**Kick-off: benchtop glue dispensing robot**

Small assembly shops glue housings by hand and cannot keep dose or pace. Our buyers are dispensing-equipment distributors. They install the machine, add the guard and teach the first job; afterwards the shop's own fitter looks after it. We plan 200 a year.

**The work**
- Round housings, 20 mm across and 14.5 mm high, 48 to a tray: eight across at 27 mm, six deep at 45 mm. The shops' packing fixes these pitches.
- About 10 mm³ of adhesive (10 Pa s) in each, one tray in 20 s. The operator reloads meanwhile. Housings must stay put as the needle withdraws.
- Standard Luer needles, returning within 0.1 mm sideways.

**Ratings**
- Travel 500 mm across, 300 mm deep, 100 mm up; 300 mm/s level, 200 mm/s vertical.
- 10 kg on each loading place, 5 kg of dispensing equipment on the head.
- Glue at up to 6 bar and 45 °C, 8 litres without refilling. Some shops run two glues at once.
- 230 V single phase, 825 W of rated load for drives, controls and heating. Shop air at 6 bar.

**Limits**
- The robot fits a bench space 950 mm wide, 1,000 mm deep and 950 mm high; the glue supply may stand beside it. The whole set weighs at most 100 kg empty.
- Dry indoor workshop, 15 to 35 °C. Dripped glue must not stop it.
- If air or power fails, glue shuts off and nothing drops.
- Emergency stop to ISO 13850, within reach while loading.
- A clogged outlet can be cleaned and refitted without re-teaching.

**Cost:** €6,500 works cost, glue supply included.

We have milling, turning, routing, sheet-metal work, welding, printing and assembly in house. Regular suppliers cover castings, mouldings, forgings, extrusions, springs, coatings, circuit boards and catalogue drive parts.

---

**Forty-eight housings in twenty seconds**

I start with the shot. A 16-gauge needle has a 1.2 mm bore, about 55 mm long. At 5 bar and 10 Pa s it passes π × 1.2⁴ × 0.5 / (128 × 55 × 10⁻⁵) = 46 mm³/s. With hose losses I count on 40, so 10 mm³ takes 0.25 s. Lowering, lifting and stepping to the next place bring one shot to about 1 s.

One needle therefore needs 48 s a tray, and two need 24 s before any table change. Four need twelve shots, about 14 s with the change. Eight would sit at the 27 mm pitch, where 26 mm wide valves leave 1 mm for fittings. So I take four valves at 54 mm, two tray pitches. The head fills every second column, then shifts 27 mm.

Reloading during gluing calls for two loading places. A bridge travelling over fixed trays would carry the beam and head along, on two sides that must stay in step, above the operator's hands. I fix the bridge instead. It carries X and Z, and each tray gets its own Y table. A fixture with hinge and latch is 270 mm wide, so the tables stand 294 mm apart.

The needles stand 208 mm behind the deck's front edge. The fixture's centre travels from 23 to 323 mm, and the six rows need 95.5 to 320.5. The remaining travel brings the tray out to the operator.

**Belts below the drip line**

A table, its saddle and fixture weigh about 5.5 kg. With 10 kg on top, 3 m/s² asks 15.5 × 3 = 47 N, plus some 15 N of drag: 62 N. Ball screws of 10 mm lead would turn at 1,800 rpm for 300 mm/s, where a stepper has lost much of its torque, and three of them with end bearings strain the cost aim. A 20-tooth 3 mm pulley moves 60 mm a turn, so 300 rpm is enough. A NEMA 23 stepper running at 1 N m gives 1 / 0.00955 = 105 N.

The motor shaft limits belt tension. It bears 75 N, so I set 35 N a strand. With the saddle at the motor's end, though, the short strand goes loose once the long one must pull with more than about 37 N. The controller therefore holds a full table to 1.4 m/s²: 15.5 × 1.4 + 15 = 37 N. Up to 1.8 kg of tray keeps the 3 m/s².

Pulled the other way at 3 m/s², a full table's 62 N would load the shaft with about 125 N, and drag alone already brings it to 83 N. So the three belt motors have 37 mm shafts with a ball bearing beyond the pulley, in a milled support under two of the motor's screws. The belt pulls about 25 mm ahead of the motor's front bearing and the outer bearing sits 38 mm ahead, which leaves the motor 125 × 13 / 38 = 43 N. The Y saddles pass 2 mm above the pulleys, so a notch in their rear edge clears the support. The shaft's bearings are still to be tested. X moves about 15 kg with a full head, so it gets the same motor, belt section, clamp, idler, support and cap.

Each Y saddle rides on two 15 mm rails. The fixture's centre is 95 mm ahead of the saddle's, so the tray reaches the operator while the bed stays inside the base. That moment is 155 N × 95 mm = 14.7 N m. Over blocks 73 mm apart it puts roughly 140 N on each front block, little for this size.

Dripped glue decides the cover. A closed 120 mm wide lid runs the full length over the rails. The flat saddle leaves through a 12 mm slot on either side, under the cover's skirt, and two legs carry the table above. Each motor hangs 76 mm below its bed, which largely sets the base height.

**A beam that must not twist**

The needles hang 259 mm in front of the beam's middle, so torsion matters more than bending. I choose a closed box 87 × 98 mm with 4 mm walls and an 8 mm rail seat. Under 150 N at mid-span it sags about 0.008 mm. Taking the head's weight 170 mm forward, twist lowers the needles by about 0.015 mm, away from the motor window. An open channel of the same walls has under a hundredth of that torsional stiffness.

At 200 a year an extrusion die pays for such lengths. A welded steel frame would be heavier and need machining afterwards. The beam, columns, base sides, fascia, Y beds, Y covers and head housings are 6063 sections, sawn, then machined at seats, openings and holes. The X motor goes inside the beam; the rear window lets it in and gives its 76 mm length room.

**The head and what happens when power fails**

Z needs stiffness and short strokes, so here a 12 × 10 mm ball screw earns its price. At 200 mm/s it turns at 1,200 rpm. The motor gives 0.45 N m there, or 0.45 × 2π / 0.010 × 0.9 = 254 N. Slide, valves and the full 5 kg allowance weigh about 9 kg: 88 N, or 115 N while accelerating. Such a screw runs back under load, so the motor has a power-off brake. An angular-contact pair holds the screw's top; the foot bearing floats.

Five kilograms at the needles acts 133 mm in front of the Z rail seats. That is 6.7 N m, or 155 N across blocks 43 mm apart. At the valve bar the lever is 77 mm, and two M4 screws 14 mm above its lower edge share 275 N.

**A valve that closes by itself**

Air pulses on syringes would be cheaper, but the dose drifts as they empty, and 8 litres means endless refilling. I use two 5-litre pressure tanks, each feeding two valves. One large tank would exclude two glues.

Each valve has a 4 mm stem with a 2.6 mm waist. Moving down 4 mm, the waist opens the lower O-ring; rising, the nose sucks glue back. Both seals run on the same diameter, so trapped glue pressure hardly loads the stem. The 18 mm piston gives 127 N at 5 bar. Less 66 N of compressed spring, about 60 N opens the valve. With no air the spring still pushes 47 N against an estimated 16 N of seal drag.

Body, spool and nozzle are 303 stainless, turned and milled, with FKM seals. The cylinder is extruded aluminium, bored from both ends. Two screws release a valve, and dowels return it to its place. The holders adjust pitch and height, but at 52 mm wide they cannot come closer than that.

**A tray that changes with the customer**

The fixture is routed phenolic laminate, lid included: no tooling for the next job, and about 3 kg where aluminium would be near 5.5. Nests are 21 mm with finger scallops. The hinged lid's 16 mm holes admit the needle but keep the 20 mm housing down. At 400 latches a year, nylon powder printing avoids a mould. Saddles and the head bracket are milled 6061; decks, column caps and end plates are laser-cut.

**Lines, assembly and service**

Two cables and the air supply climb the left column, follow the beam and enter a drag chain. Four 14 mm glue sleeves would not fit its 40 mm width. They pass through guides above the head and hang behind the beam.

Electrics go onto the open pan first, then sides, columns, cross bars and the Y units, which get their saddles and covers in place. Tables, bridge, Z and chain follow. Decks slide in from behind once every lead is plugged; valves and hoses come last. To reach the electrics, the fitter removes the rear panel and draws the decks out.

**Check against the brief**

- Tray in 20 s: about 14 s calculated; to be tested. Simultaneous reloading: the layout allows it, but 20 s leaves hands 0.4 s a nest: missed. Filling loose nests beside the machine would take as long, so the fixture must take the shops' packing trays whole, with the lid's stay moved from the middle to one side. The trays' outer size is still to be checked, and that swap to be tested. Two glues: both run, but each reaches half the tray in one pass, so a tray of one glue misses the pace at over 24 s, and one outer column of each tray is within reach of only one glue. Whether shops accept this is a question for the buyer.
- Tray pitches: met, the nests stand at 27 × 45 mm. Luer needles: the cone fits, but missed at the tip nut. Its 7.8 mm hole holds the 8.8 mm flanged hub drawn, while standard Luer-lock lugs, about 7.8 mm across, slip through. The nut needs a Luer-lock thread. Housing retention: met in the nests, to be tested in packing trays.
- Travel 500 × 300 × 100 mm: met. Speeds, 10 kg per table and 5 kg on the head: the motors' force suffices by calculation, and the belt motors' shafts, supported beyond the pulley, leave their motors 43 N of the 75 they bear; to be tested.
- Return within 0.1 mm: to be tested. Drag of 15 N against 200 N holding shifts a 0.3 mm step by about 0.014 mm. There is no encoder, so a lost step shows only at homing.
- Glue at 6 bar: within the tanks' rating, but shop air at 6 bar leaves the regulators no headroom, so slightly less arrives: a small miss to put to the buyer. To be tested, with a leak test. Eight litres: met, 4 litres above the dip tubes' ends filling each 284 mm tank to about 250 mm. At 45 °C: missed at the needles, since each unheated hose, 2 m of about 6 mm bore, holds over an hour's glue. The hoses need heating cable and the valve bodies heaters, or cold steel chills the glue again; their watts come from the jackets' share. To be tested down to the bare needles; a 200 W jacket supplies the heat in roughly 25 minutes, a weaker one later, but through 74 mm of thick glue it spreads in about 74² / (5.8 × 0.1) = 9,400 s. Warm-up therefore takes hours and must be timed.
- 230 V and 825 W: met, 350 + 75 + 2 × 200 W of ratings, before supply losses. Shop air at 6 bar: met, the filter-regulator is rated 10 bar and the valves open at 5.
- Space: width and depth met. It is 831 mm wide with the pendant and 736 mm deep over fixtures and air filter, or about 890 with the hoses behind and the pendant's cable in front. Height is 804 mm at the guides and about 815 over the hoses, which bulge further as Z rises; the 950 mm limit is to be tested there.
- Mass: estimated 83 kg; to be weighed.
- Workshop temperature and drips: to be tested.
- Air or power failure: spring and brake answer it; to be tested.
- Emergency stop: reach while loading met. At their loading places the fixtures overhang the fascia up to 286 mm from its middle, so a stop button stands at each outer end, 330 mm out. Its 26 mm head begins at 317 mm, 31 mm clear. The left lid, when open, leans out to 311 mm at its top edge, which still leaves 6 mm. Both tables do overhang their start buttons, and the right one reset and purge too. That stays open: a hand there has about 50 mm under a table that it sets moving, so these buttons must move to a strip ahead of the fixtures. The pendant has a third stop, but hangs too far from the left table to serve alone. ISO 13850 still needs assessment.
- Refitting without re-teaching: dowels provide for it; to be tested with changed needles.
- Cost: not costed; the parts list must be priced against the €6,500 before release. Belts, shared drives, open-loop steppers and extrusions serve it.

One more tight place remains: the glue hoses rise only a few millimetres behind an open lid, and nothing ties them back there. The slide plate needs a hose clip, tried over the full X and Z travel.

Not yet in the model that follows:
- Holding up release: packing trays in the fixture, warm hoses and valves, start buttons clear of the tables, a Luer-lock tip nut, the hose clip, prices in the parts list.
- Awaiting the buyer's answer: pace and reach with two glues, the last bit of pressure.

design.py (build123d, millimetres) builds the pieces and their assembly, and ends with product, the parts list, where each made piece names the folder of its shop programs. Part 1 of 5:

FILE: design.py
"""Benchtop glue dispenser: a bridge with X and Z, four valves, two Y tables, two heated tanks."""

import math
from collections import defaultdict
from contextlib import contextmanager
from functools import cache, wraps

from build123d import *


def grid(first, second):
    return [(a, b) for a in first for b in second]


def both(size, middle=0):
    return (middle - size, middle + size)


def row(count, pitch, middle=0):
    return [middle + (k - (count - 1) / 2) * pitch for k in range(count)]


def around(places, pattern):
    return [(x + a, y + b) for x, y in places for a, b in pattern]


# Screws: ISO metric, clearance to ISO 273 medium
PITCH = {2.5: 0.45, 3: 0.5, 4: 0.7, 5: 0.8, 6: 1, 8: 1.25}
CLEAR = {2.5: 2.9, 3: 3.4, 4: 4.5, 5: 5.5, 6: 6.6, 8: 9}
HEAD_ROOM = {3: 6, 4: 8, 5: 9.5, 6: 11}
LEAD_IN, PIN_GRIP = 0.5, 0.02  # a pressed dowel's hole is reamed this much under size
PIN_IN = {3: 4, 4: 8}  # how far a locating dowel stands in each of its two pieces
PIN_FLOAT = 2  # the slot of a second dowel is this much longer than wide
CLINCH_HOLE = {3: 4.2, 4: 5.4}

# Base; heights from the top of the pan, depths from the front edge of the deck
BASE_W, BASE_D, BASE_H = 740, 545, 123
FOOT_D, FOOT_H, PAN_T, PAN_RIM = 36, 20, 2, 16
FLOOR = FOOT_H + PAN_T
SIDE_WEB, SIDE_FLANGE, SIDE_LIP, SLOT_ROOT = 8, 34, 18, 12
SIDE_GROOVES = (26, 43, 60, 77)
DECK_T, DECK_Z, DECK_PLAY, DECK_FLOAT = 2, 118.5, 0.2, 0.8
LEDGE_Z = 75
BAR_W, BAR_H, BAR_T, BAR_Y, BAR_BOLT_X = 25, 40, 20, (88, 441), 344  # cross bars
BAR_BOLTS, BAR_DOWELS = grid(both(BAR_BOLT_X), [-5]), grid(both(BAR_BOLT_X), [7])
PAN_BOLT_X, PAN_BOLT_Y, FOOT_Y = 348, (90, 272, 455), (40, 505)
PANEL_T, PANEL_RIM = 2, 23
PANEL_BOLTS = [(14, 4), (14, 71), (4, 110)]  # inward and up
CAP_T, CAP_LAP = 1.5, 12
CAP_BOLTS = [(6, 34), (6, 93)]

# Fascia: a desk that slopes at 28 degrees, a round nose and a recessed front
FASCIA_WALL, FASCIA_FLAT, FASCIA_SLOPE, SLOPE_ANGLE = 3, 17, 58, 28
NOSE_Y = -FASCIA_FLAT - FASCIA_SLOPE * math.cos(math.radians(SLOPE_ANGLE))
NOSE_Z = BASE_H - FASCIA_SLOPE * math.sin(math.radians(SLOPE_ANGLE))
CHIN_Z, FRONT_Y = 66, -40
FASCIA_PORTS = [(-7, 116), (-60, 73), (-33, 7)]
START_X, BUTTON_PITCH, BUTTON_HOLE, STOP_HOLE = 157, 51, 19.5, 16.5
START_BUTTONS = [(-START_X, 0), (START_X, 0)]
PLAIN_BUTTONS = [(START_X + BUTTON_PITCH, 0), (START_X + 2 * BUTTON_PITCH, 0)]
STOP_BUTTONS = [(330, 0), (-330, 0)]  # outside the fixtures, which overhang the fascia while they are loaded
ROCKER_AT, ROCKER_CUT = (308, 27), (28, 22)
SOCKET_AT, SOCKET_CUT, SOCKET_BOLTS = (-320, 29), (20, 11), grid(both(12.5), [0])  # D-sub 9

# Electrics on the pan and the rear panel
DRIVER_AT, DRIVER_BOLTS = grid([-273], row(4, 90, 285)), grid(both(56), [0])  # every unit is screwed from above, in a bay that a deck uncovers
DRIVE_SUPPLY_AT, DRIVE_SUPPLY, DRIVE_SUPPLY_BOLTS = (257, 225), (115, 215), grid(both(30), both(113))
LOGIC_SUPPLY_AT, LOGIC_SUPPLY, LOGIC_SUPPLY_BOLTS = (257, 405), (97, 99), grid([0], both(55))
RELAY_AT, LIMITER_AT, RELAY_BOLTS = grid((45, 0), [330]), (-45, 330), grid([0], both(30))
UNIT_BOLTS = around([DRIVE_SUPPLY_AT], DRIVE_SUPPLY_BOLTS) + around([LOGIC_SUPPLY_AT], LOGIC_SUPPLY_BOLTS) + around([*RELAY_AT, LIMITER_AT], RELAY_BOLTS)
PAN_NUTS = around(DRIVER_AT, DRIVER_BOLTS) + UNIT_BOLTS
MAINS_X, MAINS_Z, MAINS_CLAMPS = 326, 6, row(5, 95, 245)  # the mains cores keep to a lane of their own
EARTH_AT, PANEL_EARTH, FASCIA_EARTH, DECK_EARTH_Y = (250, 480), (225, 40), (275, -15), 517
TOOTH_T, LUG_T, LUG_END = 0.5, 0.8, (0, 14, 4)
BOARD_AT, BOARD_L, BOARD_W, BOARD_T, STANDOFF = (0, 190), 160, 100, 1.6, 10
BOARD_BOLTS = grid(row(3, 75), both(45))
BOARD_PLUGS = {"Z driver": (-54, 43), "Y1 driver": (-24, 43), "Y2 driver": (24, 43), "X driver": (54, 43),
               "supply": (73, 33), "relay 1": (73, 19), "relay 2": (73, 3), "fan": (73, -11), "right stop": (73, -26), "left stop": (-73, 0), "head": (-73, 17), "pendant": (-73, -18),
               "start 1": (-60, -43), "Y1 home": (-44, -43), "X home": (-28, -43), "Y2 home": (-12, -43),
               "start 2": (20, -43), "reset": (38, -43), "purge": (56, -43)}
INLET_AT, INLET_CUT, INLET_BOLTS = (280, 55), (28, 32), grid(both(19), [0])  # IEC 60320 C14
FAN_AT, FAN_BOLTS = (0, 55), grid(both(25), both(25))
FILTER_AT, FILTER_BOLTS, AIR_HOLE_AT, AIR_HOLE = (-210, 80), grid(both(28), [24]), (-290, 72), 14
FILTER_OUTLETS = [(34, -8), (34, 8), (16, 8)]

# Belt axes X, Y1 and Y2; x across, y along the travel, z from the rail seats
SEAT_T = 8
MOTOR_SIDE, MOTOR_L, MOTOR_PILOT, SHAFT_D, SHAFT_L = 57, 76, 38.1, 8, 30  # NEMA 23
MOTOR_BOLTS, MOTOR_SOCKET = grid(both(23.57), both(23.57)), (-35, 25)  # the socket: from the shaft and from the rear end
BELT_SHAFT_L, SUPPORT_Z, SUPPORT_ARM, SUPPORT_FOOT = 37, 23, 11, 6  # a second bearing 688 holds the shaft beyond the pulley
PULLEY_TEETH, BELT_PITCH, PULLEY_D, FLANGE_D = 20, 3, 18.34, 24  # HTD 3M
BELT_W, BELT_T, BELT_Z = 15, 1.2, 5  # set to 35 N a strand: the motor's shaft bears 75 N, and its outer bearing takes most of what a moving table adds
RAIL_W, RAIL_H, RAIL_PITCH, BLOCK_W, BLOCK_H, BLOCK_HOLES = 15, 12.5, 60, 34, 24, 26  # EG15
SADDLE_T, SHOULDER_W, SHOULDER_H = 8, 3, 1.7  # rails, and the blocks of one rail, lie against milled shoulders
IDLER_BEARING = (5, 13, 4)  # 695
IDLER_STACK, IDLER_SPACER, IDLER_PLAY = 18.4, 0.5, 0.2  # over its two spacers; its end play in the fork
IDLER_Z = BELT_Z + (BELT_W - IDLER_STACK) / 2
IDLER_W, IDLER_H, IDLER_TAIL, FORK = 26, 28, 34, (IDLER_Z, IDLER_Z + IDLER_STACK + IDLER_PLAY)
IDLER_LOCKS, PULL_Z, FORK_ROOT, TAIL_H = grid(both(7.5), [-23.5]), 10, -FLANGE_D / 2 - 1, 18
CLAMP_TEETH = 12  # six of each end of the belt
CLAMP_L, CLAMP_BOLTS = CLAMP_TEETH * BELT_PITCH, grid([0], both(10))
BUFFER_PIN, BUFFER_D, BUFFER_H, OVERTRAVEL = 8, 14, 16, 6  # between the belt's strands, where the clamp strikes them
SWITCH_X, SWITCH_SOCKET, FLAG_REACH, LEAD_HOLE, LEAD_HOLE_D = -31, (0, -3.5, 8), 16, (7, -17), 12  # the lead's plug passes its grommet
SWITCH_BOLTS, FLAG_BOLTS, FLAG_T = grid(both(9.5), [0]), [(5, 6), (11.5, 6)], 1

# Y axes
Y_GAUGE, Y_FRONT, Y_LENGTH, Y_STROKE, Y_SEAT = 294, 2, 520, 300, 125
Y_COVER_W, Y_COVER_TOP, Y_COVER_WALL, Y_SKIRT = 120, 47, 2.5, 34
Y_WALL_X, Y_WALL_T, Y_WALL_H = 54, 3, 22
Y_RAIL_X, Y_RAIL_L, Y_RAIL_MIDDLE, Y_RAIL_HOLES = 36, 440, 266, 8
Y_IDLER, Y_MOTOR, Y_MOTOR_TURN, Y_HOME = 46, 481, 90, 116
Y_SADDLE_L, Y_SADDLE_W, Y_BLOCK_L = 130, 144, 57
Y_BLOCKS = grid(both(Y_RAIL_X), both((Y_SADDLE_L - Y_BLOCK_L) / 2))
Y_BED_BOLTS, Y_BED_DOWELS = (grid(across, [y - Y_FRONT for y in BAR_Y]) for across in (both(22), [-12]))
END_T, END_BOLTS, END_PLATE_T, END_PLATE_FOOT = 10, grid(both(25), [5]), 1.5, 18
END_SCREWS, COVER_PORTS = grid(both(44), [28]), grid(both(55.5), [42.5])
LEG_T, LEG_L, LEG_H, LEG_X, LEG_BOLTS, LEG_PIN_IN = 10, 110, 29, 67, grid([0], both(40)), 5.5
TABLE_W, TABLE_T, TABLE_FRONT, TABLE_AHEAD = 210, 8, 120, 95
TABLE_GRID, TABLE_DOWELS = grid(row(5, 45), row(3, 90)), grid(both(67.5), [-45])  # a fixture fits one way round
Y_POSE = (252.5, 47)

# Fixture
FIXTURE_W, FIXTURE_L, FIXTURE_T, NEST_T, LID_T = 270, 298, 10, 15, 6
CAVITY_PITCH, ROW_PITCH, LID_HOLE, NEST_HOLE = 27, 45, 16, 21
CAVITIES = grid(row(8, CAVITY_PITCH, -2.5), row(6, ROW_PITCH))
SCALLOP, SCALLOP_TURN, SCALLOP_DEPTH = (36, 13), 40, 8  # room for two fingertips at each nest
FIXTURE_BOLTS = grid(both(45), both(90))
HINGE_X, HINGE_Y, HINGE_L, LEAF_W, LEAF_T, KNUCKLE_D = -121, both(67), 38, 14, 1, 4.4
LEAF_BOLTS, LID_SWING = grid([8], both(12)), 100
STRIP_W, STRIP_L, STRIP_BOLTS = 13, 230, row(3, 102)
STAY_L, STAY_W, STAY_T, STAY_PIN_L = 130, 7, 3, 12  # 30 N at the open lid's edge pulls on it with 160 N
STAY_X, STAY_Z, STAY_TRACK = HINGE_X + 60, -7, 5.4  # its upper pin, from the lid's underside; depth of its track in the base
STAY_LUG, STAY_BOLTS = (28, 8, 2.8), grid(both(10), [0])
LATCH_X, LATCH_L, LATCH_W, LATCH_H = 119, 22, 11, 9
LATCH_RAMP, LATCH_DROP, LATCH_NECK, LATCH_SPRING = (4, 2), 0.3, 10, (5, 7.6, 6)
LID_TAB_L, LID_TAB = 54, 4
TRAY_AT, TRAY_W, TRAY_L, TRAY_H, TRAY_FLOOR = (323, 166), 44, 140, 10, 3
TRAY_LANES, TRAY_BAY, TRAY_NOTCH = row(5, 7.5), 37, (2, 2.5)

# Bridge
COLUMN_W, COLUMN_D, COLUMN_Y, COLUMN_FOOT, COLUMN_TOP, COLUMN_WALL = 30, 124, 387, 40, 498.5, 5
COLUMN_WEBS = (437, 500)
COLUMN_BOLTS, COLUMN_DOWELS = grid(COLUMN_WEBS, (58, 128)), [(COLUMN_WEBS[0], 76), (COLUMN_WEBS[1], 108)]
COLUMN_PIN_DEPTH = 10
DUCT_Y, DUCT_Z, DUCT_D = 468, 64, 25
COLUMN_CAP_BOLTS = [(22, 7), (22, COLUMN_D - 7)]
BEAM_SEAT, BEAM_Z, BEAM_H, BEAM_D, BEAM_WALL, BEAM_LIP = 424, 449, 98, 87, 4, 22
BEAM_PORTS, BEAM_DOWELS, BEAM_PIN_IN = grid([y - BEAM_SEAT for y in COLUMN_WEBS], both(38)), grid([SEAT_T / 2], both(32)), 10
BEAM_COVER_H, BEAM_COVER_T, BEAM_COVER_BOLTS, BEAM_COVER_LINES = 78, 9, grid(both(392), both(15)), both(28)
X_STROKE, X_POSE = 500, -136
X_RAIL_X, X_RAIL_L, X_RAIL_HOLES, X_IDLER, X_MOTOR = 29, 620, 11, -330, 339
HATCH_W, HATCH_H, HATCH_BOLTS, WINDOW_H, WINDOW_X = 80, 86, grid((-39, 19), both(38)), 60, X_MOTOR - 44  # the X motor comes out backward
X_BLOCK_L, CARRIAGE_L = 40, 118
X_BLOCKS = grid(both(X_RAIL_X), both((CARRIAGE_L - X_BLOCK_L) / 2))
BRACKET_W, BRACKET_H, BRACKET_ARM, BRACKET_BOLTS = 64, 108, 12, grid(both(20), both(48))
BRACKET_SINK, BRACKET_DOWELS = 10, grid([0], both(48))

# Drag chain 15 x 40
LINK_P, LINK_W, LINK_H, LINK_BEND = 20, 48, 20, 30
CHAIN_Y, CHAIN_START, CHAIN_Z = 453, -141, BEAM_Z + BEAM_H / 2 + LINK_H / 2 + 0.5
LOWER_LINKS, LOOP_LINKS, UPPER_LINKS = 14, 8, 11
CHAIN_R = LINK_P / 2 / math.sin(math.pi / 2 / LOOP_LINKS)
ANCHOR_BOLTS, ANCHOR_T = grid([26], both(8)), 2
BEAM_DUCT = (-215, CHAIN_Y - BEAM_SEAT + 4)

# Z axis; x from the middle of the head, y from the back of its housing, z from the housing's lower end
HEAD_Y, HEAD_Z, HEAD_W, HEAD_D, HEAD_H, HEAD_WALL, HEAD_PLATE = 349, 413, 106, 50, 261, 3.5, 8
HEAD_BOLTS, HEAD_DOWELS = grid(both(10), both(24, BEAM_Z - HEAD_Z)), grid([0], (6, 72))
HEAD_END_BOLTS = grid((-44, -22, 22, 44), [-SEAT_T / 2])
HOOD_D, HOOD_H, HOOD_BACK, HOOD_PORTS = 70, 131, 6, grid(both(46.5), (18, 61))
Z_COVER_W, Z_COVER_T, Z_COVER_X, Z_COVER_LINES, SCORE = 82, 3, both(22), both(32), 0.3
Z_STROKE, Z_POSE, Z_CLEAR = 100, 10, 25  # Z lifts the needles out of the lid before X or Y moves
Z_RAIL_X, Z_RAIL_L, Z_RAIL_PITCH, Z_BLOCK_H, Z_BLOCK_L = 28, 200, 25, 13, 34.7  # MGN12C
Z_RAIL_W, Z_BLOCK_W, Z_RAIL_MIDDLE = 12, 27, 1 + Z_RAIL_L / 2
Z_SADDLE_Z, Z_SADDLE_L, Z_SADDLE_T, Z_ARM_L, Z_ARM_X, Z_ARM_W, Z_ARM_BACK = 18, 85, 25, 139, 49, 7.5, 15
Z_BLOCKS, Z_BLOCK_BOLTS = grid(both(Z_RAIL_X), (18, 61)), grid(both(10), both(7.5))
Z_BUFFER, Z_BUFFER_SUNK = (17, 23, 6), 1  # a ring round the screw, 3 beyond each end of the stroke
SCREW_Y, SCREW_D, SCREW_LEAD, NUT_D, NUT_L, NUT_BOLTS = -31, 12, 10, 24, 32, grid(both(16), [0])  # ball screw 1210
THRUST_Z, THRUST_H, THRUST_W, THRUST_BEARING = 211, 16, 44, (10, 22, 6)  # 7900 pair
THRUST_BOLTS, THRUST_DOWELS, RETAINER_T = grid(both(16), [THRUST_H / 2]), grid(both(8), [THRUST_H / 2]), 4
THRUST_NIP = 0.6  # the pair stands proud of its block, so that the retainer clamps the outer rings
FOOT_BEARING, BEARING_GRIP = (8, 16, 5), 0.01  # 688
Z_MOTOR_Z, Z_MOTOR_L, BRAKE_L, Z_BELT_SPAN = 229, 56, 38, 64.5  # belt 189-3M
Z_MOTOR_Y = SCREW_Y + Z_BELT_SPAN
MOTOR_PLATE_BOLTS = grid(both(33), [SEAT_T / 2])
Z_SWITCH_X, Z_SWITCH_Z = 35.5, Z_SADDLE_Z + Z_SADDLE_L + Z_STROKE - Z_POSE + FLAG_REACH
JUNCTION_AT, JUNCTION_H, JUNCTION_BOLTS = (MOTOR_SOCKET[0], 176), 8, grid([0], both(41))
JUNCTION_WAYS = [*row(5, 6, -21), 34]  # brake, four solenoids, home switch; the loom's is in the middle
HOOD_SOCKETS = [(MOTOR_SOCKET[0], Z_MOTOR_Z - Z_MOTOR_L + MOTOR_SOCKET[1]), JUNCTION_AT]  # IEC 61076-2-101, M12: motor and loom
HOOD_SOCKET_IN, HEAD_PLUG_OUT, HEAD_PLUG_REACH = 14, 30.5, 22
TOP_DUCT, Z_SWITCH_DUCT = (-41, 49), (33, 247)
ANGLE_W, ANGLE_H, ANGLE_T, ANGLE_L, ANGLE_BOLTS = 60, 30, 5, 40, grid(both(12), [18])
SLIDE_W, SLIDE_H, SLIDE_T, SLIDE_Y, SLIDE_Z = 110, 191, 8, -56, -27
SLIDE_BOLTS, SLIDE_SPARES = grid(both(45), row(4, 34, 125)), grid([0], (34, 74, 94))
SLIDE_DOWELS = [(-45, 91), (45, 159)]
POST, POST_H, POST_X, GUIDE_W, GUIDE_H, GUIDE_T, GUIDE_EYE = 20, 86, both(40), 38, 52, 4, 31
GUIDE_Z, GUIDE_EYE_Z, GUIDE_BOLTS, GUIDE_SPARES = 68, 33, grid([0], (4, 12)), grid(both(13), [6])
MANIFOLD_Y, MANIFOLD_H, MANIFOLD_BOLTS = -17, 20, grid(both(42), [-8.5])
MANIFOLD_L, SUPPLY_PORT, EXHAUST_PORTS, GALLERY_D = 94, (0, 11), grid(both(17), [7.5]), 6
SOLENOID_X, SOLENOID_H, SOLENOID_BOLTS, SOLENOID_PORTS = row(4, 19), 27, [(-6, -16), (6, 16)], grid([0], both(7))
SOLENOID_CAP_BOLTS = [(-5, 23), (5, 4)]

# Valve bar and holders; heights from the middle of the bar
VALVE_BAR_L, VALVE_BAR_H, VALVE_BAR_T, VALVE_BAR_BOLTS = 290, 28, 13, grid(both(35), [0])
SLOT_MOUTH, SLOT_LIP, T_NUT = 5, 2.5, (50, 10, 4)
VALVE_X = row(4, 2 * CAVITY_PITCH)
HOLDER_W, HOLDER_T, HOLDER_LOW, HOLDER_HIGH, HOLDER_LUG, HOLDER_BOLTS = 52, 8, -34, 18, 10, grid(both(21.5), [0])
HOLDER_SLIDE, HOLDER_SPARES = (34, 34, 38), [(x, z) for x, _ in HOLDER_BOLTS for z in (9, -14)]
HOLDER_PIN_D, HOLDER_PINS, HOLDER_SCREW, HOLDER_LOCK_Z = 6, grid(both(8), [-25]), (0, -25), 14
VALVE_PLATE_T, VALVE_PLATE_H, VALVE_PLATE_Z, VALVE_PLATE_BOLTS = 8, 83, -79, grid([0], (55, 73))
VALVE_BAR_DOWELS, VALVE_PLATE_DOWELS = grid(both(48), [0]), [(-8, 50), (8, 78)]

# Valve; heights from the underside of each piece
VALVE_SIDE, VALVE_Z, BODY_H, CYLINDER_H, VALVE_CAP_H = 26, -98, 39, 57, 6
VALVE_BOLTS, TIE_BOLTS = grid(both(7.5), [26]), [(-9.3, -9.3), (9.3, 9.3)]
VALVE_PINS = [(x, -y) for x, y in TIE_BOLTS]  # they line up the stem's seals
BODY_DOWEL_Z, CYLINDER_DOWEL_Z = 26, 24  # they put a cleaned valve back on its pitch
GLUE_PORT_Z, AIR_PORT_Z = 17, (21, 50)
PORT_GLAND, PORT_NECK = (10.4, 2), 8  # O-ring 8 x 1.5, squeezed 20 %, under a shoulder that seats on metal
PORT_LEAD, PORT_LEAD_ANGLE = 1, 20  # lead-in of that ring, ISO 3601-2
STEM_D, WAIST_D, GLAND_D, GLAND_H, GLUE_BORE = 4, 2.6, 7.2, 2.6, 5  # O-ring JIS P4, squeezed 16 %
BUSH_D, BUSH_H, BUSH_PLAY, BUSH_GROOVE, WEEP_D = 12, 4, 0.06, 10, 1.5  # between the glue seal and the air seal
PISTON_D, PISTON_H, PISTON_Z, VALVE_STROKE, SPRING_Z = 18, 8, 35, 4, 11
PISTON_PLAY, PISTON_GROOVE = 0.1, (14.6, 2.5)  # O-ring 14.5 x 2, squeezed 15 %
BORE_TOP, CAP_GLAND, WASHER_T, WASHER_GAP = 46, (21, 0.8), 0.6, 0.5  # O-ring 19 x 1, air port seals
SUCK_BACK, SEAL_NUT_H, SEAL_NUT_RING = 1, 4.5, (8, 1)  # the piston rises 1 more at most, to the cap's spigot; 0.5 lower the screw's head meets its nut
SPIGOT_D, SPIGOT_L = 10, CYLINDER_H - PISTON_Z - PISTON_H - SUCK_BACK
SPRING_D, SPRING_WIRE, SPRING_COILS, SPRING_FREE = 12, 1.4, 6, 34  # 47 N fitted: it shuts the valve against 16 N of seal drag if the air fails
SPOOL_Z, SPOOL_LAND, WAIST_L = 6, 6, 9
SPOOL_L = BODY_H + PISTON_Z + PISTON_H - SPOOL_Z
NOZZLE_D, NOZZLE_L, NOZZLE_IN, LUER_L, LUER_TIP, LUER_GRIP = 12, 14.5, 9, 8, 4, 6  # ISO 80369-7, 6 % taper
NEEDLE_Z, NEEDLE_HUB, NEEDLE_L = LUER_GRIP - LUER_L - NOZZLE_L, 17.5, 46
NEEDLE_FLANGE, NEEDLE_RIBS = (8.8, 1.2), 7.6  # the hub's ribs pass through the tip nut
TIP_NUT_H, TIP_NUT_LIP = 11, 1.8

# Pendant, tanks and heater box
PENDANT, PENDANT_AT, PENDANT_GAP = (22, 110, 240), (450, 352), 5
PENDANT_STOP = (-30, 85)  # a third emergency stop
HOOK_W, HOOK_T, HOOK_OUT, HOOK_Z, HOOK_BOLTS = 40, 1.5, 11, 452, grid(both(10), [-16])
TANK_D, TANK_H, TANK_RIM, TANK_LID_T, JACKET_H = 152, 284, 166, 8, 180
TANKS = [((-546, 261), -22, -40), ((-568, 84), 116, 190)]  # place, turn of the tank, turn of its jacket
TANK_OUTLETS, TANK_INLET, TANK_RELIEF, TANK_PROBE = [(10, -53), (-14, 4)], (32, 43), (-48, -22), (-30, 45)
TANK_EARTH_TURN, TANK_EARTH_Z, TANK_BOSS, WELL_L = 150, 200, 3, 270  # the sensor reaches as deep as the dip tubes
BOX_AT, BOX_W, BOX_D, BOX_H, BOX_T, BOX_FOOT = (-674, 595), 120, 200, 120, 1.5, 3
BOX_METERS, BOX_ROCKERS = grid(both(28), [86]), grid(both(28), [27])
BOX_GLANDS, BOX_EARTH_GLANDS, BOX_INLET, BOX_EARTH, SHELL_EARTH = grid(row(4, 24), [35]), grid(both(42), [62]), (0, 85), (0, 55), (30, 0)
SHELL_L, SHELL_WALL, SHELL_LINES, SHELL_PORTS = BOX_D - 2 * BOX_T, 2, (10, 50), grid((4.5, BOX_W / 2 - 4.5), (7.5, BOX_H - 4.5))


# ---------------------------------------------------------------- features

holes, folds = [], []  # the hole table and the bend table of the piece that is being drawn


def piece(draw):
    """A piece is drawn once, and carries its tables."""
    @cache
    @wraps(draw)
    def drawn(*sizes):
        holes.clear()
        folds.clear()
        part = draw(*sizes)
        part.holes, part.folds = list(holes), list(folds)
        return part
    return drawn


def top(z):
    return lambda x, y: Plane((x, y, z), (1, 0, 0), (0, 0, 1))


def bottom(z):
    return lambda x, y: Plane((x, y, z), (1, 0, 0), (0, 0, -1))


def front(y):
    return lambda x, z: Plane((x, y, z), (1, 0, 0), (0, -1, 0))


def back(y):
    return lambda x, z: Plane((x, y, z), (1, 0, 0), (0, 1, 0))


def flank(hand, x):
    return lambda y, z: Plane((x, y, z), (0, 1, 0), (hand, 0, 0))


def slope(depth):
    """The fascia's desk, from the middle of its width."""
    middle = Vector(0, (NOSE_Y - FASCIA_FLAT) / 2, (NOSE_Z + BASE_H) / 2)
    desk = Plane(middle).rotated((SLOPE_ANGLE, 0, 0)).offset(-depth)
    return lambda x, up: desk.shift_origin(desk.from_local_coords((x, up, 0)))


CENTRE, CUT = [(0, 0)], Mode.SUBTRACT
SUNK, RAISED = (Align.CENTER, Align.CENTER, Align.MAX), (Align.CENTER, Align.CENTER, Align.MIN)


def block(x, y, z, mode=Mode.ADD):
    with Locations((min(x), min(y), min(z))):
        Box(abs(x[1] - x[0]), abs(y[1] - y[0]), abs(z[1] - z[0]), align=Align.MIN, mode=mode)


def patch(x, y, mode=Mode.ADD, radius=0):
    with Locations((sum(x) / 2, sum(y) / 2)):
        if radius:
            RectangleRounded(abs(x[1] - x[0]), abs(y[1] - y[0]), radius, mode=mode)
        else:
            Rectangle(abs(x[1] - x[0]), abs(y[1] - y[0]), mode=mode)


def outline(corners, mode=Mode.ADD):
    """A polygon; a third number rounds that corner."""
    with BuildSketch(mode=Mode.PRIVATE) as shape:
        Polygon(*[corner[:2] for corner in corners], align=None)
        for x, y, radius in (corner for corner in corners if len(corner) == 3):
            fillet(shape.vertices().sort_by_distance((x, y, 0))[0], radius)
    face = shape.sketch.face()
    add(face if face.normal_at().Z > 0 else -face, mode=mode)


def turned(profile, mode=Mode.ADD):
    """Revolves (radius, height) corners about Z."""
    with BuildSketch(Plane.XZ, mode=Mode.PRIVATE) as half:
        outline(profile)
    revolve(half.sketch, Axis.Z, mode=mode)


def boss(d, face, points, height, mode=Mode.ADD):
    with Locations(*[face(*point) for point in points]):
        Cylinder(d / 2, height, align=RAISED, mode=mode)


def hexagon(flats, face, height, mode=Mode.ADD):
    with BuildSketch(face(0, 0), mode=Mode.PRIVATE) as shape:
        RegularPolygon(flats / 2, 6, major_radius=False)
    extrude(shape.sketch, height, mode=mode)


def noted(kind, d, face, points, depth, **more):
    for point in points:
        mouth = face(*point)
        holes.append(dict(kind=kind, d=d, at=tuple(mouth.origin), way=tuple(-mouth.z_dir), depth=depth, **more))


def sunk(d, face, points, depth, chamfer=0):
    with Locations(*[face(*point) for point in points]):
        Cylinder(d / 2, depth, align=SUNK, mode=CUT)
        if chamfer:
            Cone(d / 2 - chamfer, d / 2 + chamfer, 2 * chamfer, align=SUNK, mode=CUT)


def drilled(d, face, points, depth, blind=False):
    sunk(d, face, points, depth)
    noted("drill", d, face, points, depth, blind=blind)


def recessed(d, face, points, depth):
    """A hole with a flat floor."""
    sunk(d, face, points, depth)
    noted("recess", d, face, points, depth, blind=True)


def led_in(d, face, points, length, angle):
    """The cone that takes an O-ring into its bore."""
    with Locations(*[face(*point) for point in points]):
        Cone(d / 2, d / 2 + length * math.tan(math.radians(angle)), length, align=SUNK, mode=CUT)
    noted("cone", d, face, points, length, blind=True, angle=angle)


def fitted(d, face, points, depth, blind=False):
    """An H7 hole with its lead-in."""
    sunk(d, face, points, depth, LEAD_IN)
    noted("fit", d, face, points, depth, blind=blind, chamfer=LEAD_IN)


def clearance(size, face, points, depth, counterbore=0):
    drilled(CLEAR[size], face, points, depth)
    if counterbore:
        recessed(HEAD_ROOM[size], face, points, counterbore)


def dowelled(d, face, points, through=0, tight=False):
    """The hole of a locating dowel: blind, or through so much."""
    fitted(d + (-PIN_GRIP if tight else PIN_GRIP), face, points, through or PIN_IN[d] + LEAD_IN * (not tight), blind=not through)


def dowel_slot(d, face, points, depth, turn=90):
    """The second dowel of a pair only clocks the piece: its slot points at the first."""
    with BuildSketch(*[face(*point) for point in points], mode=Mode.PRIVATE) as slot:
        SlotCenterToCenter(PIN_FLOAT, d + PIN_GRIP, rotation=turn)
    extrude(slot.sketch, -depth, mode=CUT)


def tapped(size, face, points, depth, blind=False, pitch=None, run_out=2.5):
    """A blind thread has some pitches of core hole under it."""
    pitch = pitch or PITCH[size]
    core, core_depth = round(size - pitch + 0.01, 1), depth + blind * run_out * pitch
    sunk(size, face, points, depth)
    if blind:
        sunk(core, face, points, core_depth)
    noted("tap", size, face, points, depth, blind=blind, pitch=pitch, core=core, core_depth=core_depth)


def stud(size, face, length, pitch=None):
    """A male thread that stands on a face."""
    boss(size, face, CENTRE, length)
    noted("stud", size, face, CENTRE, -length, pitch=pitch or PITCH[size])


def keyed_socket(face, points, wide, thick, high):
    """The shroud of a wire-to-board socket, with the slot for its plug's key."""
    with BuildSketch(*[face(*point) for point in points], mode=Mode.PRIVATE) as shroud:
        Rectangle(wide, thick)
        Rectangle(wide - 2, thick - 2, mode=CUT)
        patch(both(1), (0, thick / 2), CUT)
    extrude(shroud.sketch, high)


def flange(start, end, height, t, up=1):
    """A square bend, inside radius t, on the right of the edge from start to end of a sheet that lies on XY."""
    along = Vector(*end) - Vector(*start)
    out = along.normalized().cross(Vector(0, 0, 1))
    across = Plane(Vector(*start, t / 2), out, -along.normalized() * up)
    with BuildSketch(across, mode=Mode.PRIVATE) as section:
        with Locations((0, 1.5 * t)):
            Circle(2 * t)
            Circle(t, mode=CUT)
        patch((0, 2 * t), (-t, 1.5 * t), Mode.INTERSECT)
        patch((t, 2 * t), (1.5 * t, height - t / 2))
    extrude(section.sketch, along.length, dir=along.normalized())
    folds.append((start, end, up))


def screw_ports(points, size, wall):
    with Locations(*points):
        Circle(size / 2 + wall)
        Circle(round(size - PITCH[size] + 0.01, 1) / 2, mode=CUT)


# ---------------------------------------------------------------- base

def section_side(hand):
    slot = (DECK_Z - DECK_PLAY, DECK_Z + DECK_T + DECK_PLAY)
    shelf = LEDGE_Z - SIDE_WEB
    corners = [(0, 0, 1), (SIDE_FLANGE, 0), (SIDE_FLANGE, SIDE_WEB, 1), (SIDE_WEB, SIDE_WEB, 2), (SIDE_WEB, shelf, 2), (SIDE_FLANGE, shelf, 1),
               (SIDE_FLANGE, LEDGE_Z, 1), (SIDE_WEB, LEDGE_Z, 2), (SIDE_WEB, slot[0] - 4, 1), (SIDE_LIP, slot[0] - 4, 1), (SIDE_LIP, slot[0]),
               (SLOT_ROOT, slot[0]), (SLOT_ROOT, slot[1]), (SIDE_LIP, slot[1]), (SIDE_LIP, BASE_H, 1), (0, BASE_H, 2)]
    with BuildSketch() as section:
        outline([(-hand * corner[0], *corner[1:]) for corner in corners])
        with Locations(*grid([0], SIDE_GROOVES)):
            RectangleRounded(2.4, 3, 0.8, mode=CUT)
        with Locations((-hand * 9, BASE_H)):
            Circle(0.8, mode=CUT)
    return section.sketch


def side(hand):
    inside = flank(-hand, -hand * SIDE_WEB)
    inward = hand * (PAN_BOLT_X - BASE_W / 2)
    on_ledge = lambda ends: around(grid([-hand * BASE_W / 2], BAR_Y), [ends[hand > 0]])
    with BuildPart() as part:
        extrude(Plane.XZ * section_side(hand), -BASE_D)
        tapped(4, bottom(0), grid([inward], PAN_BOLT_Y), SIDE_WEB)
        tapped(8, bottom(0), grid([inward], FOOT_Y), SIDE_WEB)
        tapped(6, top(LEDGE_Z), on_ledge(BAR_BOLTS), SIDE_WEB)
        dowelled(4, top(LEDGE_Z), on_ledge(BAR_DOWELS), SIDE_WEB, tight=True)
        tapped(4, back(BASE_D), [(-hand * u, z) for u, z in PANEL_BOLTS], 10, blind=True)
        tapped(4, flank(hand, 0), CAP_BOLTS, SIDE_WEB)
        clearance(8, inside, around([(0, -FLOOR)], COLUMN_BOLTS), SIDE_WEB)
        fitted(6 - PIN_GRIP, flank(hand, 0), around([(0, -FLOOR)], COLUMN_DOWELS), SIDE_WEB)
        if hand < 0:
            drilled(DUCT_D, inside, [(DUCT_Y, DUCT_Z - FLOOR)], SIDE_WEB)
    return part.part


@piece
def make_left_side():
    return side(-1)


@piece
def make_right_side():
    return side(1)


@piece
def make_cross_bar():  # its ends are notched to lie on the sides' ledges
    end, notch = BASE_W / 2 - SIDE_LIP - 0.5, BASE_W / 2 - SIDE_FLANGE - 10
    half = [(notch, BAR_T - BAR_H), (notch, 0), (end, 0), (end, BAR_T)]
    with BuildPart() as part:
        with BuildSketch(Plane.XZ):
            outline(half + [(-corner[0], *corner[1:]) for corner in reversed(half)])
        extrude(amount=BAR_W / 2, both=True)
        clearance(6, top(BAR_T), BAR_BOLTS, BAR_T)
        dowelled(4, bottom(0), BAR_DOWELS, BAR_T)
        dowelled(4, top(BAR_T), grid(both(Y_GAUGE / 2, Y_BED_DOWELS[0][0]), [0]), tight=True)
        tapped(5, top(BAR_T), [(axis + x, 0) for axis in both(Y_GAUGE / 2) for x, _ in Y_BED_BOLTS[::2]], 10, blind=True)
    return part.part


@piece
def make_pan():  # its front rim ends short of the mains cores
    fore, rear, bend, face = 250, BASE_W / 2 - SIDE_FLANGE - 3, 2 * PAN_T, top(PAN_T)
    with BuildPart() as part:
        with BuildSketch():
            patch(both(BASE_W / 2), (0, BASE_D), radius=2)
            for rim, edge, way in ((fore, 0, 1), (rear, BASE_D, -1)):
                patch(both(rim), (edge, edge + way * bend), CUT)
                for hand in (-1, 1):
                    patch((hand * rim, hand * (rim + PAN_T)), (edge, edge + way * (bend + PAN_T)), CUT)
            with Locations(*around(grid(both(258), [70]), grid(row(8, 14), [0]))):  # air inlets
                SlotOverall(60, 5, rotation=90, mode=CUT)
        extrude(amount=PAN_T)
        flange((-fore, bend), (fore, bend), PAN_RIM, PAN_T)
        flange((rear, BASE_D - bend), (-rear, BASE_D - bend), PAN_RIM, PAN_T)
        clearance(4, face, grid(both(PAN_BOLT_X), PAN_BOLT_Y), PAN_T)
        clearance(8, face, grid(both(PAN_BOLT_X), FOOT_Y), PAN_T)
        drilled(CLINCH_HOLE[4], face, PAN_NUTS, PAN_T)
        drilled(CLINCH_HOLE[3], face, around([BOARD_AT], BOARD_BOLTS), PAN_T)
        drilled(4, face, [EARTH_AT], PAN_T)
    return part.part


@piece
def make_rear_panel():
    rim, bend, face = BASE_W / 2 - SIDE_LIP - 0.5, BASE_H - 2 * PANEL_T, top(PANEL_T)
    with BuildPart() as part:
        with BuildSketch():
            patch(both(BASE_W / 2), (-PAN_T, BASE_H), radius=2)
            patch(both(rim), (bend, BASE_H), CUT)
            for hand in (-1, 1):
                patch((hand * rim, hand * (rim + PANEL_T)), (bend - PANEL_T, BASE_H), CUT)
            with Locations(INLET_AT):
                RectangleRounded(*INLET_CUT, 2, mode=CUT)
            for x in row(7, 7.5):  # fan grille
                with Locations((FAN_AT[0] + x, FAN_AT[1])):
                    SlotOverall(2 * math.sqrt(28 ** 2 - x ** 2), 4.5, rotation=90, mode=CUT)
        extrude(amount=PANEL_T)
        flange((rim, bend), (-rim, bend), PANEL_RIM, PANEL_T)
        clearance(4, face, [(hand * (BASE_W / 2 - u), z) for hand in (-1, 1) for u, z in PANEL_BOLTS] + around([FAN_AT], FAN_BOLTS), PANEL_T)
        drilled(CLINCH_HOLE[3], face, around([INLET_AT], INLET_BOLTS), PANEL_T)
        drilled(CLINCH_HOLE[4], face, around([FILTER_AT], FILTER_BOLTS), PANEL_T)
        drilled(4, face, [PANEL_EARTH], PANEL_T)
        drilled(AIR_HOLE, face, [AIR_HOLE_AT], PANEL_T)
    return part.part


DECK_EDGE = Y_WALL_X + Y_WALL_T + DECK_FLOAT
OUTER_DECK = (Y_GAUGE / 2 + DECK_EDGE, BASE_W / 2 - SLOT_ROOT - DECK_FLOAT)


def deck(width):
    with BuildPart() as part:
        with BuildSketch():
            patch(both(width / 2), both(BASE_D / 2 - DECK_FLOAT, BASE_D / 2), radius=1)
        extrude(amount=DECK_T)
    return part.part


@piece
def make_outer_deck():
    return deck(OUTER_DECK[1] - OUTER_DECK[0])


@piece
def make_middle_deck():
    return deck(Y_GAUGE - 2 * DECK_EDGE)


def fascia_corners(rear):
    return [(rear, 0), (rear, BASE_H), (-FASCIA_FLAT, BASE_H, 10), (NOSE_Y, NOSE_Z, 7), (NOSE_Y + 1, CHIN_Z, 6), (FRONT_Y, CHIN_Z, 1), (FRONT_Y, 0, 4)]


def section_fascia():
    with BuildSketch() as section:
        outline(fascia_corners(0))
        offset(amount=-FASCIA_WALL, mode=CUT)
        patch((-2 * FASCIA_WALL, 1), (FASCIA_WALL, FASCIA_PORTS[0][1] - 2), CUT)
        screw_ports(FASCIA_PORTS, 4, 2.8)
    return section.sketch


@piece
def make_fascia():
    with BuildPart() as part:
        extrude(Plane.YZ * section_fascia(), BASE_W / 2, both=True)
        with BuildSketch(Plane.XZ.offset(-FRONT_Y)):
            for at, size in ((ROCKER_AT, ROCKER_CUT), (SOCKET_AT, SOCKET_CUT)):
                with Locations(at):
                    RectangleRounded(*size, 2, mode=Mode.ADD)
        extrude(amount=-FASCIA_WALL, mode=CUT)
        tapped(3, front(FRONT_Y), around([SOCKET_AT], SOCKET_BOLTS), FASCIA_WALL)
        drilled(4, bottom(0), [FASCIA_EARTH], FASCIA_WALL)
        drilled(BUTTON_HOLE, slope(0), START_BUTTONS + PLAIN_BUTTONS, FASCIA_WALL)
        drilled(STOP_HOLE, slope(0), STOP_BUTTONS, FASCIA_WALL)
        for hand in (-1, 1):
            tapped(4, flank(hand, hand * BASE_W / 2), FASCIA_PORTS, 10, blind=True)
    return part.part


@piece
def make_fascia_cap():
    with BuildPart() as part:
        with BuildSketch():
            outline([(*corner[:2], 2) if len(corner) == 2 else corner for corner in fascia_corners(CAP_LAP)])
        extrude(amount=CAP_T)
        clearance(4, top(CAP_T), FASCIA_PORTS + CAP_BOLTS, CAP_T)
    return part.part


@piece
def make_controller_board():
    with BuildPart() as part:
        block(both(BOARD_L / 2), both(BOARD_W / 2), (0, BOARD_T))
        drilled(3.2, top(BOARD_T), BOARD_BOLTS, BOARD_T)
    return part.part


@piece
def make_needle_tray():
    with BuildPart() as part:
        with BuildSketch():
            RectangleRounded(TRAY_W, TRAY_L, 3)
        extrude(amount=TRAY_H)
        with BuildSketch(Plane.XY.offset(TRAY_H)):
            with Locations(*grid([0], row(3, TRAY_BAY))):
                RectangleRounded(TRAY_W - 4, TRAY_BAY - 3, 3.5)
        extrude(amount=TRAY_FLOOR - TRAY_H, mode=CUT)
        for x in TRAY_LANES:
            block(both(TRAY_NOTCH[0] / 2, x), both(TRAY_BAY), (TRAY_H - TRAY_NOTCH[1], TRAY_H), CUT)
        recessed(5.5, top(TRAY_H), grid(TRAY_LANES, both(TRAY_L / 2 - 8)), TRAY_H - TRAY_FLOOR)
    return part.part


# ---------------------------------------------------------------- pieces that the belt axes share

@piece
def make_idler_block():
    with BuildPart() as part:
        with BuildSketch():
            patch(both(IDLER_W / 2), (-IDLER_TAIL, 8), radius=2)
            with Locations(*IDLER_LOCKS):
                SlotCenterToCenter(4, CLEAR[5], rotation=90, mode=CUT)
        extrude(amount=IDLER_H)
        block(both(IDLER_W), (FORK_ROOT, IDLER_W), FORK, CUT)
        block(both(IDLER_W), (-IDLER_TAIL, FORK_ROOT - 4), (TAIL_H, IDLER_H), CUT)
        fitted(5 - PIN_GRIP, top(IDLER_H), CENTRE, IDLER_H)
        tapped(4, front(-IDLER_TAIL), [(0, PULL_Z)], 16, blind=True)
    return part.part


@piece
def make_shaft_support():  # it reaches over the pulley from behind, and two of the motor's screws hold it
    rear, under, high = (14, 28), SUPPORT_Z - 0.2, SUPPORT_Z + FOOT_BEARING[2] + 3
    with BuildPart() as part:
        block(both(29), rear, (0, SUPPORT_FOOT))
        block(both(14), rear, (0, high))
        block(both(SUPPORT_ARM), (-SUPPORT_ARM, rear[1]), (under, high))
        fitted(FOOT_BEARING[1], bottom(under), CENTRE, FOOT_BEARING[2] + 0.6, blind=True)
        drilled(12, top(high), CENTRE, high - under)
        clearance(4, top(SUPPORT_FOOT), MOTOR_BOLTS[1::2], SUPPORT_FOOT)
    return part.part


CLAMP_JAW, CLAMP_SIDES, CLAMP_FOOT = PULLEY_D / 2, (-6, 16), 2  # its back clears the teeth of the return strand
CLAMP_SLIT, CLAMP_FLOOR = BELT_T + 0.1, BELT_Z - 0.5


@piece
def make_belt_clamp():  # the belt's ends are pushed into the toothed slit from above, and the saddle shuts it
    with BuildPart() as part:
        block(CLAMP_SIDES, both(CLAMP_L / 2), (CLAMP_FOOT, BLOCK_H))
        block((CLAMP_JAW, CLAMP_JAW + CLAMP_SLIT), both(CLAMP_L), (CLAMP_FLOOR, BLOCK_H), CUT)
        chamfer(part.edges().filter_by(Axis.Y).group_by(Axis.Z)[-1].sort_by(Axis.X)[1:3], LEAD_IN)
        recessed(1.9, top(BLOCK_H), grid([CLAMP_JAW - 0.3], row(CLAMP_TEETH, BELT_PITCH)), BLOCK_H - CLAMP_FLOOR)  # seats of the belt's teeth
        tapped(4, top(BLOCK_H), CLAMP_BOLTS, 10, blind=True)
    return part.part


def flag(blade):
    """It lies on a saddle's edge, and its blade hangs into the home switch."""
    root = 1.5 * FLAG_T
    with BuildPart() as part:
        with BuildSketch():
            outline([(root, 11), (root, -FLAG_REACH - 8), (9, -FLAG_REACH - 8, 2), (9, 0, 2), (19, 0, 2), (19, 11, 2)])
        extrude(amount=FLAG_T)
        flange((root, 8 - FLAG_REACH), (root, -FLAG_REACH - 8), blade, FLAG_T, up=-1)
        clearance(3, top(FLAG_T), FLAG_BOLTS, FLAG_T)
    return part.part


@piece
def make_home_flag():
    return flag(19)


@piece
def make_z_flag():
    return flag(25)


def buffers(ends, saddle):
    reach = (CLAMP_L + BUFFER_D - saddle) / 2 + OVERTRAVEL
    return grid([0], (ends[0] - reach, ends[1] + reach))


def shoulders(edge, way=1):
    """Both rails' shoulders, from the edge that they touch."""
    return [(hand * edge, hand * (edge + way * SHOULDER_W)) for hand in (-1, 1)]


def belt_seat(face, rails, idler, motor, ends, saddle):
    """The holes of a belt axis in its bed; ends: where the saddle's travel begins and stops."""
    switch = (SWITCH_X, ends[0] - FLAG_REACH)
    recessed(20, lambda x, y: face(x, y).offset(SHOULDER_H), [(rails[0][0] - RAIL_W / 2, switch[1])], SHOULDER_H)  # the shoulder gives way to the switch
    tapped(4, face, rails, SEAT_T)
    tapped(5, face, around([(0, idler)], IDLER_LOCKS), SEAT_T)
    dowelled(BUFFER_PIN, face, buffers(ends, saddle), SEAT_T, tight=True)
    tapped(3, face, around([switch], SWITCH_BOLTS), 7, blind=True)
    clearance(4, face, around([(0, motor)], MOTOR_BOLTS), SEAT_T)
    drilled(LEAD_HOLE_D, face, around([switch], [LEAD_HOLE]), SEAT_T)


def saddle_seats(blocks, block_bolts, length, way):
    """way: the side of the blocks that their shoulders are on."""
    for x, y in blocks[2:]:
        block(shoulders(x + way * BLOCK_W / 2, way)[1], both(12, y), (-SHOULDER_H, 0))
    clearance(4, top(SADDLE_T), block_bolts + CLAMP_BOLTS, SADDLE_T, counterbore=4.2)
    tapped(3, top(SADDLE_T), around([(SWITCH_X, -length / 2)], FLAG_BOLTS), SADDLE_T)


# ---------------------------------------------------------------- Y axes

Y_RAIL_BOLTS = grid(both(Y_RAIL_X), row(Y_RAIL_HOLES, RAIL_PITCH, Y_RAIL_MIDDLE))
Y_BLOCK_BOLTS = around(Y_BLOCKS, grid(both(BLOCK_HOLES / 2), both(BLOCK_HOLES / 2)))
Y_ENDS = (Y_HOME - Y_SADDLE_L / 2, Y_HOME + Y_STROKE + Y_SADDLE_L / 2)
Y_END_BOLTS = END_BOLTS + [(x, Y_LENGTH - y) for x, y in END_BOLTS]


def section_y_bed():
    wall, deck_z = Y_WALL_X + Y_WALL_T, FLOOR + DECK_Z - Y_SEAT
    low, high = deck_z - DECK_PLAY, deck_z + DECK_T + DECK_PLAY
    half = [(wall, -SEAT_T, 1), (wall, low - 3, 1), (wall + 7, low - 3, 1), (wall + 7, low), (wall, low), (wall, high), (Y_COVER_W / 2, high),
            (Y_COVER_W / 2, Y_WALL_H, 1), (Y_WALL_X, Y_WALL_H, 1), (Y_WALL_X, 0, 0.5)]
    with BuildSketch() as section:
        outline(half + [(-corner[0], *corner[1:]) for corner in reversed(half)])
        for x in shoulders(Y_RAIL_X + RAIL_W / 2):
            patch(x, (0, SHOULDER_H))
    return section.sketch


@piece
def make_y_bed():
    with BuildPart() as part:
        extrude(Plane.XZ * section_y_bed(), -Y_LENGTH)
        drilled(MOTOR_PILOT + 0.1, top(0), [(0, Y_MOTOR)], SEAT_T)
        belt_seat(top(0), Y_RAIL_BOLTS, Y_IDLER, Y_MOTOR, Y_ENDS, Y_SADDLE_L)
        dowelled(4, bottom(-SEAT_T), Y_BED_DOWELS[:1], SEAT_T)
        dowel_slot(4, top(0), Y_BED_DOWELS[1:], SEAT_T)
        clearance(5, top(0), Y_BED_BOLTS, SEAT_T)
        clearance(4, top(0), Y_END_BOLTS, SEAT_T)
    return part.part


def section_y_cover():
    with BuildSketch() as section:
        outline([(-Y_COVER_W / 2, Y_SKIRT), (Y_COVER_W / 2, Y_SKIRT), (Y_COVER_W / 2, Y_COVER_TOP, 2), (-Y_COVER_W / 2, Y_COVER_TOP, 2)])
        patch(both(Y_COVER_W / 2 - Y_COVER_WALL), (0, Y_COVER_TOP - Y_COVER_WALL), CUT)
        screw_ports(COVER_PORTS, 3, 1.8)
    return section.sketch


@piece
def make_y_cover():
    with BuildPart() as part:
        extrude(Plane.XZ * section_y_cover(), -Y_LENGTH)
        for end in (front(0), back(Y_LENGTH)):
            tapped(3, end, COVER_PORTS, 8, blind=True)
    return part.part


@piece
def make_y_end_block():
    with BuildPart() as part:
        block(both(Y_WALL_X - 4), (0, END_T), (0, Y_COVER_TOP - Y_COVER_WALL))
        chamfer(part.edges().filter_by(Axis.Y).group_by(Axis.Z)[0], 10)  # clear of the rails' shoulders
        tapped(4, bottom(0), END_BOLTS, 9.5, blind=True)
        tapped(4, front(0), END_SCREWS, END_T)
        clearance(4, front(0), [(0, PULL_Z)], END_T, counterbore=4.2)
    return part.part

@piece
def make_y_end_plate():
    with BuildPart() as part:
        with BuildSketch():
            patch(both(Y_COVER_W / 2), (END_PLATE_FOOT, Y_COVER_TOP), radius=2)
        extrude(amount=END_PLATE_T)
        clearance(4, top(END_PLATE_T), END_SCREWS, END_PLATE_T)
        clearance(3, top(END_PLATE_T), COVER_PORTS, END_PLATE_T)
    return part.part


@piece
def make_y_saddle():
    with BuildPart() as part:
        with BuildSketch():
            RectangleRounded(Y_SADDLE_W, Y_SADDLE_L, 3)
            patch(both(IDLER_W / 2 + 2), both(12, -Y_SADDLE_L / 2), CUT, radius=5.5)  # clear of the idler's block
            patch(both(SUPPORT_ARM + 3), both(19, Y_SADDLE_L / 2), CUT, radius=5.5)  # clear of the motor shaft's support
        extrude(amount=SADDLE_T)
        saddle_seats(Y_BLOCKS, Y_BLOCK_BOLTS, Y_SADDLE_L, -1)
        fitted(4 - PIN_GRIP, top(SADDLE_T), grid(both(LEG_X), [0]), LEG_PIN_IN, blind=True)
        tapped(5, top(SADDLE_T), around(grid(both(LEG_X), [0]), LEG_BOLTS), SADDLE_T)
    return part.part


@piece
def make_table_leg():
    with BuildPart() as part:
        block(both(LEG_T / 2), both(LEG_L / 2), (0, LEG_H))
        clearance(5, top(LEG_H), LEG_BOLTS, LEG_H)
        drilled(4.1, top(LEG_H), CENTRE, LEG_H)
    return part.part


TABLE_LEGS = grid(both(LEG_X), [TABLE_AHEAD])
TABLE_BOLTS = around(TABLE_LEGS, LEG_BOLTS)


@piece
def make_table():
    with BuildPart() as part:
        with BuildSketch():
            patch(both(TABLE_W / 2), (-TABLE_FRONT, TABLE_AHEAD + LEG_L / 2), radius=5)
        extrude(amount=TABLE_T)
        clearance(5, top(TABLE_T), TABLE_BOLTS, TABLE_T, counterbore=5)
        tapped(5, top(TABLE_T), TABLE_GRID, TABLE_T)
        dowelled(4, top(TABLE_T), TABLE_LEGS, TABLE_T)
        fitted(6 - PIN_GRIP, top(TABLE_T), TABLE_DOWELS, TABLE_T)
    return part.part


# ---------------------------------------------------------------- fixture

STRIP_X = HINGE_X - 1 - STRIP_W / 2
LID_HINGE_BOLTS = around(grid([HINGE_X], HINGE_Y), LEAF_BOLTS)
STRIP_HINGE_BOLTS = [(2 * HINGE_X - x - STRIP_X, y) for x, y in LID_HINGE_BOLTS]
HINGE_Z, RUNNER_Z = LID_T + KNUCKLE_D / 2, -NEST_T - 1.7
LATCH_STOP = [(LATCH_X + LATCH_NECK / 2, 0)]


def runner_x(swing):
    """Where the stay's lower pin stands when the lid is so far open."""
    upper = Vector(HINGE_X, HINGE_Z) + Vector(STAY_X - HINGE_X, STAY_Z - HINGE_Z).rotate(Axis.Z, swing)
    return upper.X + math.sqrt(STAY_L ** 2 - (upper.Y - RUNNER_Z) ** 2)


STAY_ENTRY = 9  # the lid is laid on so far to the right, and slid home
TRACK = (runner_x(LID_SWING) - 1.5, runner_x(0) + STAY_ENTRY + 5)


@piece
def make_fixture_base():
    with BuildPart() as part:
        with BuildSketch():
            RectangleRounded(FIXTURE_W, FIXTURE_L, 4)
        extrude(amount=FIXTURE_T)
        with BuildSketch(Plane.XY.offset(FIXTURE_T)):  # the end of the track stops the lid
            patch(TRACK, both(STAY_PIN_L / 2 + 4), radius=3)
            patch((TRACK[0] - 12, TRACK[1]), both(3), radius=2.6)
        extrude(amount=-STAY_TRACK, mode=CUT)
        clearance(5, top(FIXTURE_T), FIXTURE_BOLTS, FIXTURE_T)
        drilled(6.1, top(FIXTURE_T), TABLE_DOWELS, FIXTURE_T)
    return part.part


@piece
def make_nest_plate():
    face = top(NEST_T)
    with BuildPart() as part:
        with BuildSketch():
            RectangleRounded(FIXTURE_W, FIXTURE_L, 4)
            patch((STAY_X, TRACK[1]), both(2.7), CUT)  # the stay folds into this slot
            patch((STAY_X - STAY_LUG[0] / 2 - 2, STAY_X + STAY_LUG[0] / 2 + STAY_ENTRY + 2), both(STAY_LUG[1] / 2 + 1.5), CUT, radius=2.6)
            patch((TRACK[1] - 10, TRACK[1]), both(STAY_PIN_L / 2 + 0.5), CUT, radius=2.6)
        extrude(amount=NEST_T)
        with BuildSketch(Plane.XY.offset(NEST_T)):
            with Locations(*CAVITIES):
                SlotOverall(*SCALLOP, rotation=SCALLOP_TURN)
        extrude(amount=-SCALLOP_DEPTH, mode=CUT)
        drilled(NEST_HOLE, face, CAVITIES, NEST_T)
        clearance(5, face, FIXTURE_BOLTS, NEST_T, counterbore=6)
        drilled(6.1, face, TABLE_DOWELS, NEST_T)
        tapped(3, face, grid([STRIP_X], STRIP_BOLTS) + [(LATCH_X, 0)], NEST_T)
        dowelled(3, face, LATCH_STOP, tight=True)
    return part.part


@piece
def make_lid():
    edge, end, tab = FIXTURE_W / 2, FIXTURE_L / 2 + 1, LID_TAB_L / 2
    with BuildPart() as part:
        with BuildSketch():
            outline([(HINGE_X + 1, -end, 6), (edge, -end, 6), (edge, -tab - LID_TAB, 5), (edge + LID_TAB, -tab, 3), (edge + LID_TAB, tab, 3),
                     (edge, tab + LID_TAB, 5), (edge, end, 6), (HINGE_X + 1, end, 6)])
            with Locations((LATCH_X, 0)):
                SlotOverall(LATCH_L + 3, LATCH_W + 3, mode=CUT)
        extrude(amount=LID_T)
        drilled(LID_HOLE, top(LID_T), CAVITIES, LID_T)
        tapped(2.5, top(LID_T), LID_HINGE_BOLTS, LID_T)
        tapped(2.5, bottom(0), around([(STAY_X, 0)], STAY_BOLTS), 4.1, blind=True, run_out=1.6)
    return part.part


@piece
def make_hinge_strip():
    with BuildPart() as part:
        with BuildSketch():
            RectangleRounded(STRIP_W, STRIP_L, 4)
        extrude(amount=LID_T)
        clearance(3, top(LID_T), grid([0], STRIP_BOLTS), LID_T, counterbore=3.2)
        tapped(2.5, top(LID_T), STRIP_HINGE_BOLTS, LID_T)
    return part.part


@piece
def make_stay_lug():
    length, wide, foot = STAY_LUG
    with BuildPart() as part:
        block(both(length / 2), both(wide / 2), (-foot, 0))
        block(both(STAY_W / 2), both(wide / 2), (STAY_Z - STAY_W / 2, 0))
        block(both(STAY_W), both(STAY_T / 2 + 0.15), (STAY_Z - STAY_W, -foot), CUT)
        dowelled(3, front(-wide / 2), [(0, STAY_Z)], wide, tight=True)
        clearance(2.5, bottom(-foot), STAY_BOLTS, foot)
    return part.part


@piece
def make_stay():
    with BuildPart() as part:
        with BuildSketch():
            SlotCenterPoint((STAY_L / 2, 0), (STAY_L, 0), STAY_W)
        extrude(amount=STAY_T)
        drilled(3.1, top(STAY_T), CENTRE, STAY_T)
        dowelled(3, top(STAY_T), [(STAY_L, 0)], STAY_T, tight=True)
    return part.part


LATCH_TOP = LID_T + LATCH_H
LATCH_SHOULDER = LATCH_TOP + 1
LATCH_SEAT = LATCH_SHOULDER - LATCH_SPRING[2]


@piece
def make_latch():  # its ramped sole climbs onto the lid and its spring presses it down
    with BuildPart() as part:
        with BuildSketch(Plane.XY.offset(LID_T)):
            SlotOverall(LATCH_L, LATCH_W, rotation=90)
        extrude(amount=LATCH_H)
        with BuildSketch(Plane.XZ):
            for hand in (-1, 1):
                outline([(hand * (LATCH_W / 2 - LATCH_RAMP[0]), LID_T), (hand * LATCH_W / 2, LID_T), (hand * LATCH_W / 2, LID_T + LATCH_RAMP[1])])
        extrude(amount=LATCH_L, both=True, mode=CUT)
        with BuildSketch(Plane.XY.offset(LATCH_DROP)):  # the notch ends the quarter turn on a dowel
            Circle(LATCH_NECK / 2)
            SlotArc(Edge.make_circle(LATCH_NECK / 2, start_angle=-89, end_angle=-1), 3.2, mode=CUT)
        extrude(amount=LID_T + LATCH_RAMP[1])
        drilled(4.3, top(LATCH_TOP), CENTRE, LATCH_TOP)
        recessed(LATCH_SPRING[1] + 0.6, top(LATCH_TOP), CENTRE, LATCH_TOP - LATCH_SEAT)
    return part.part
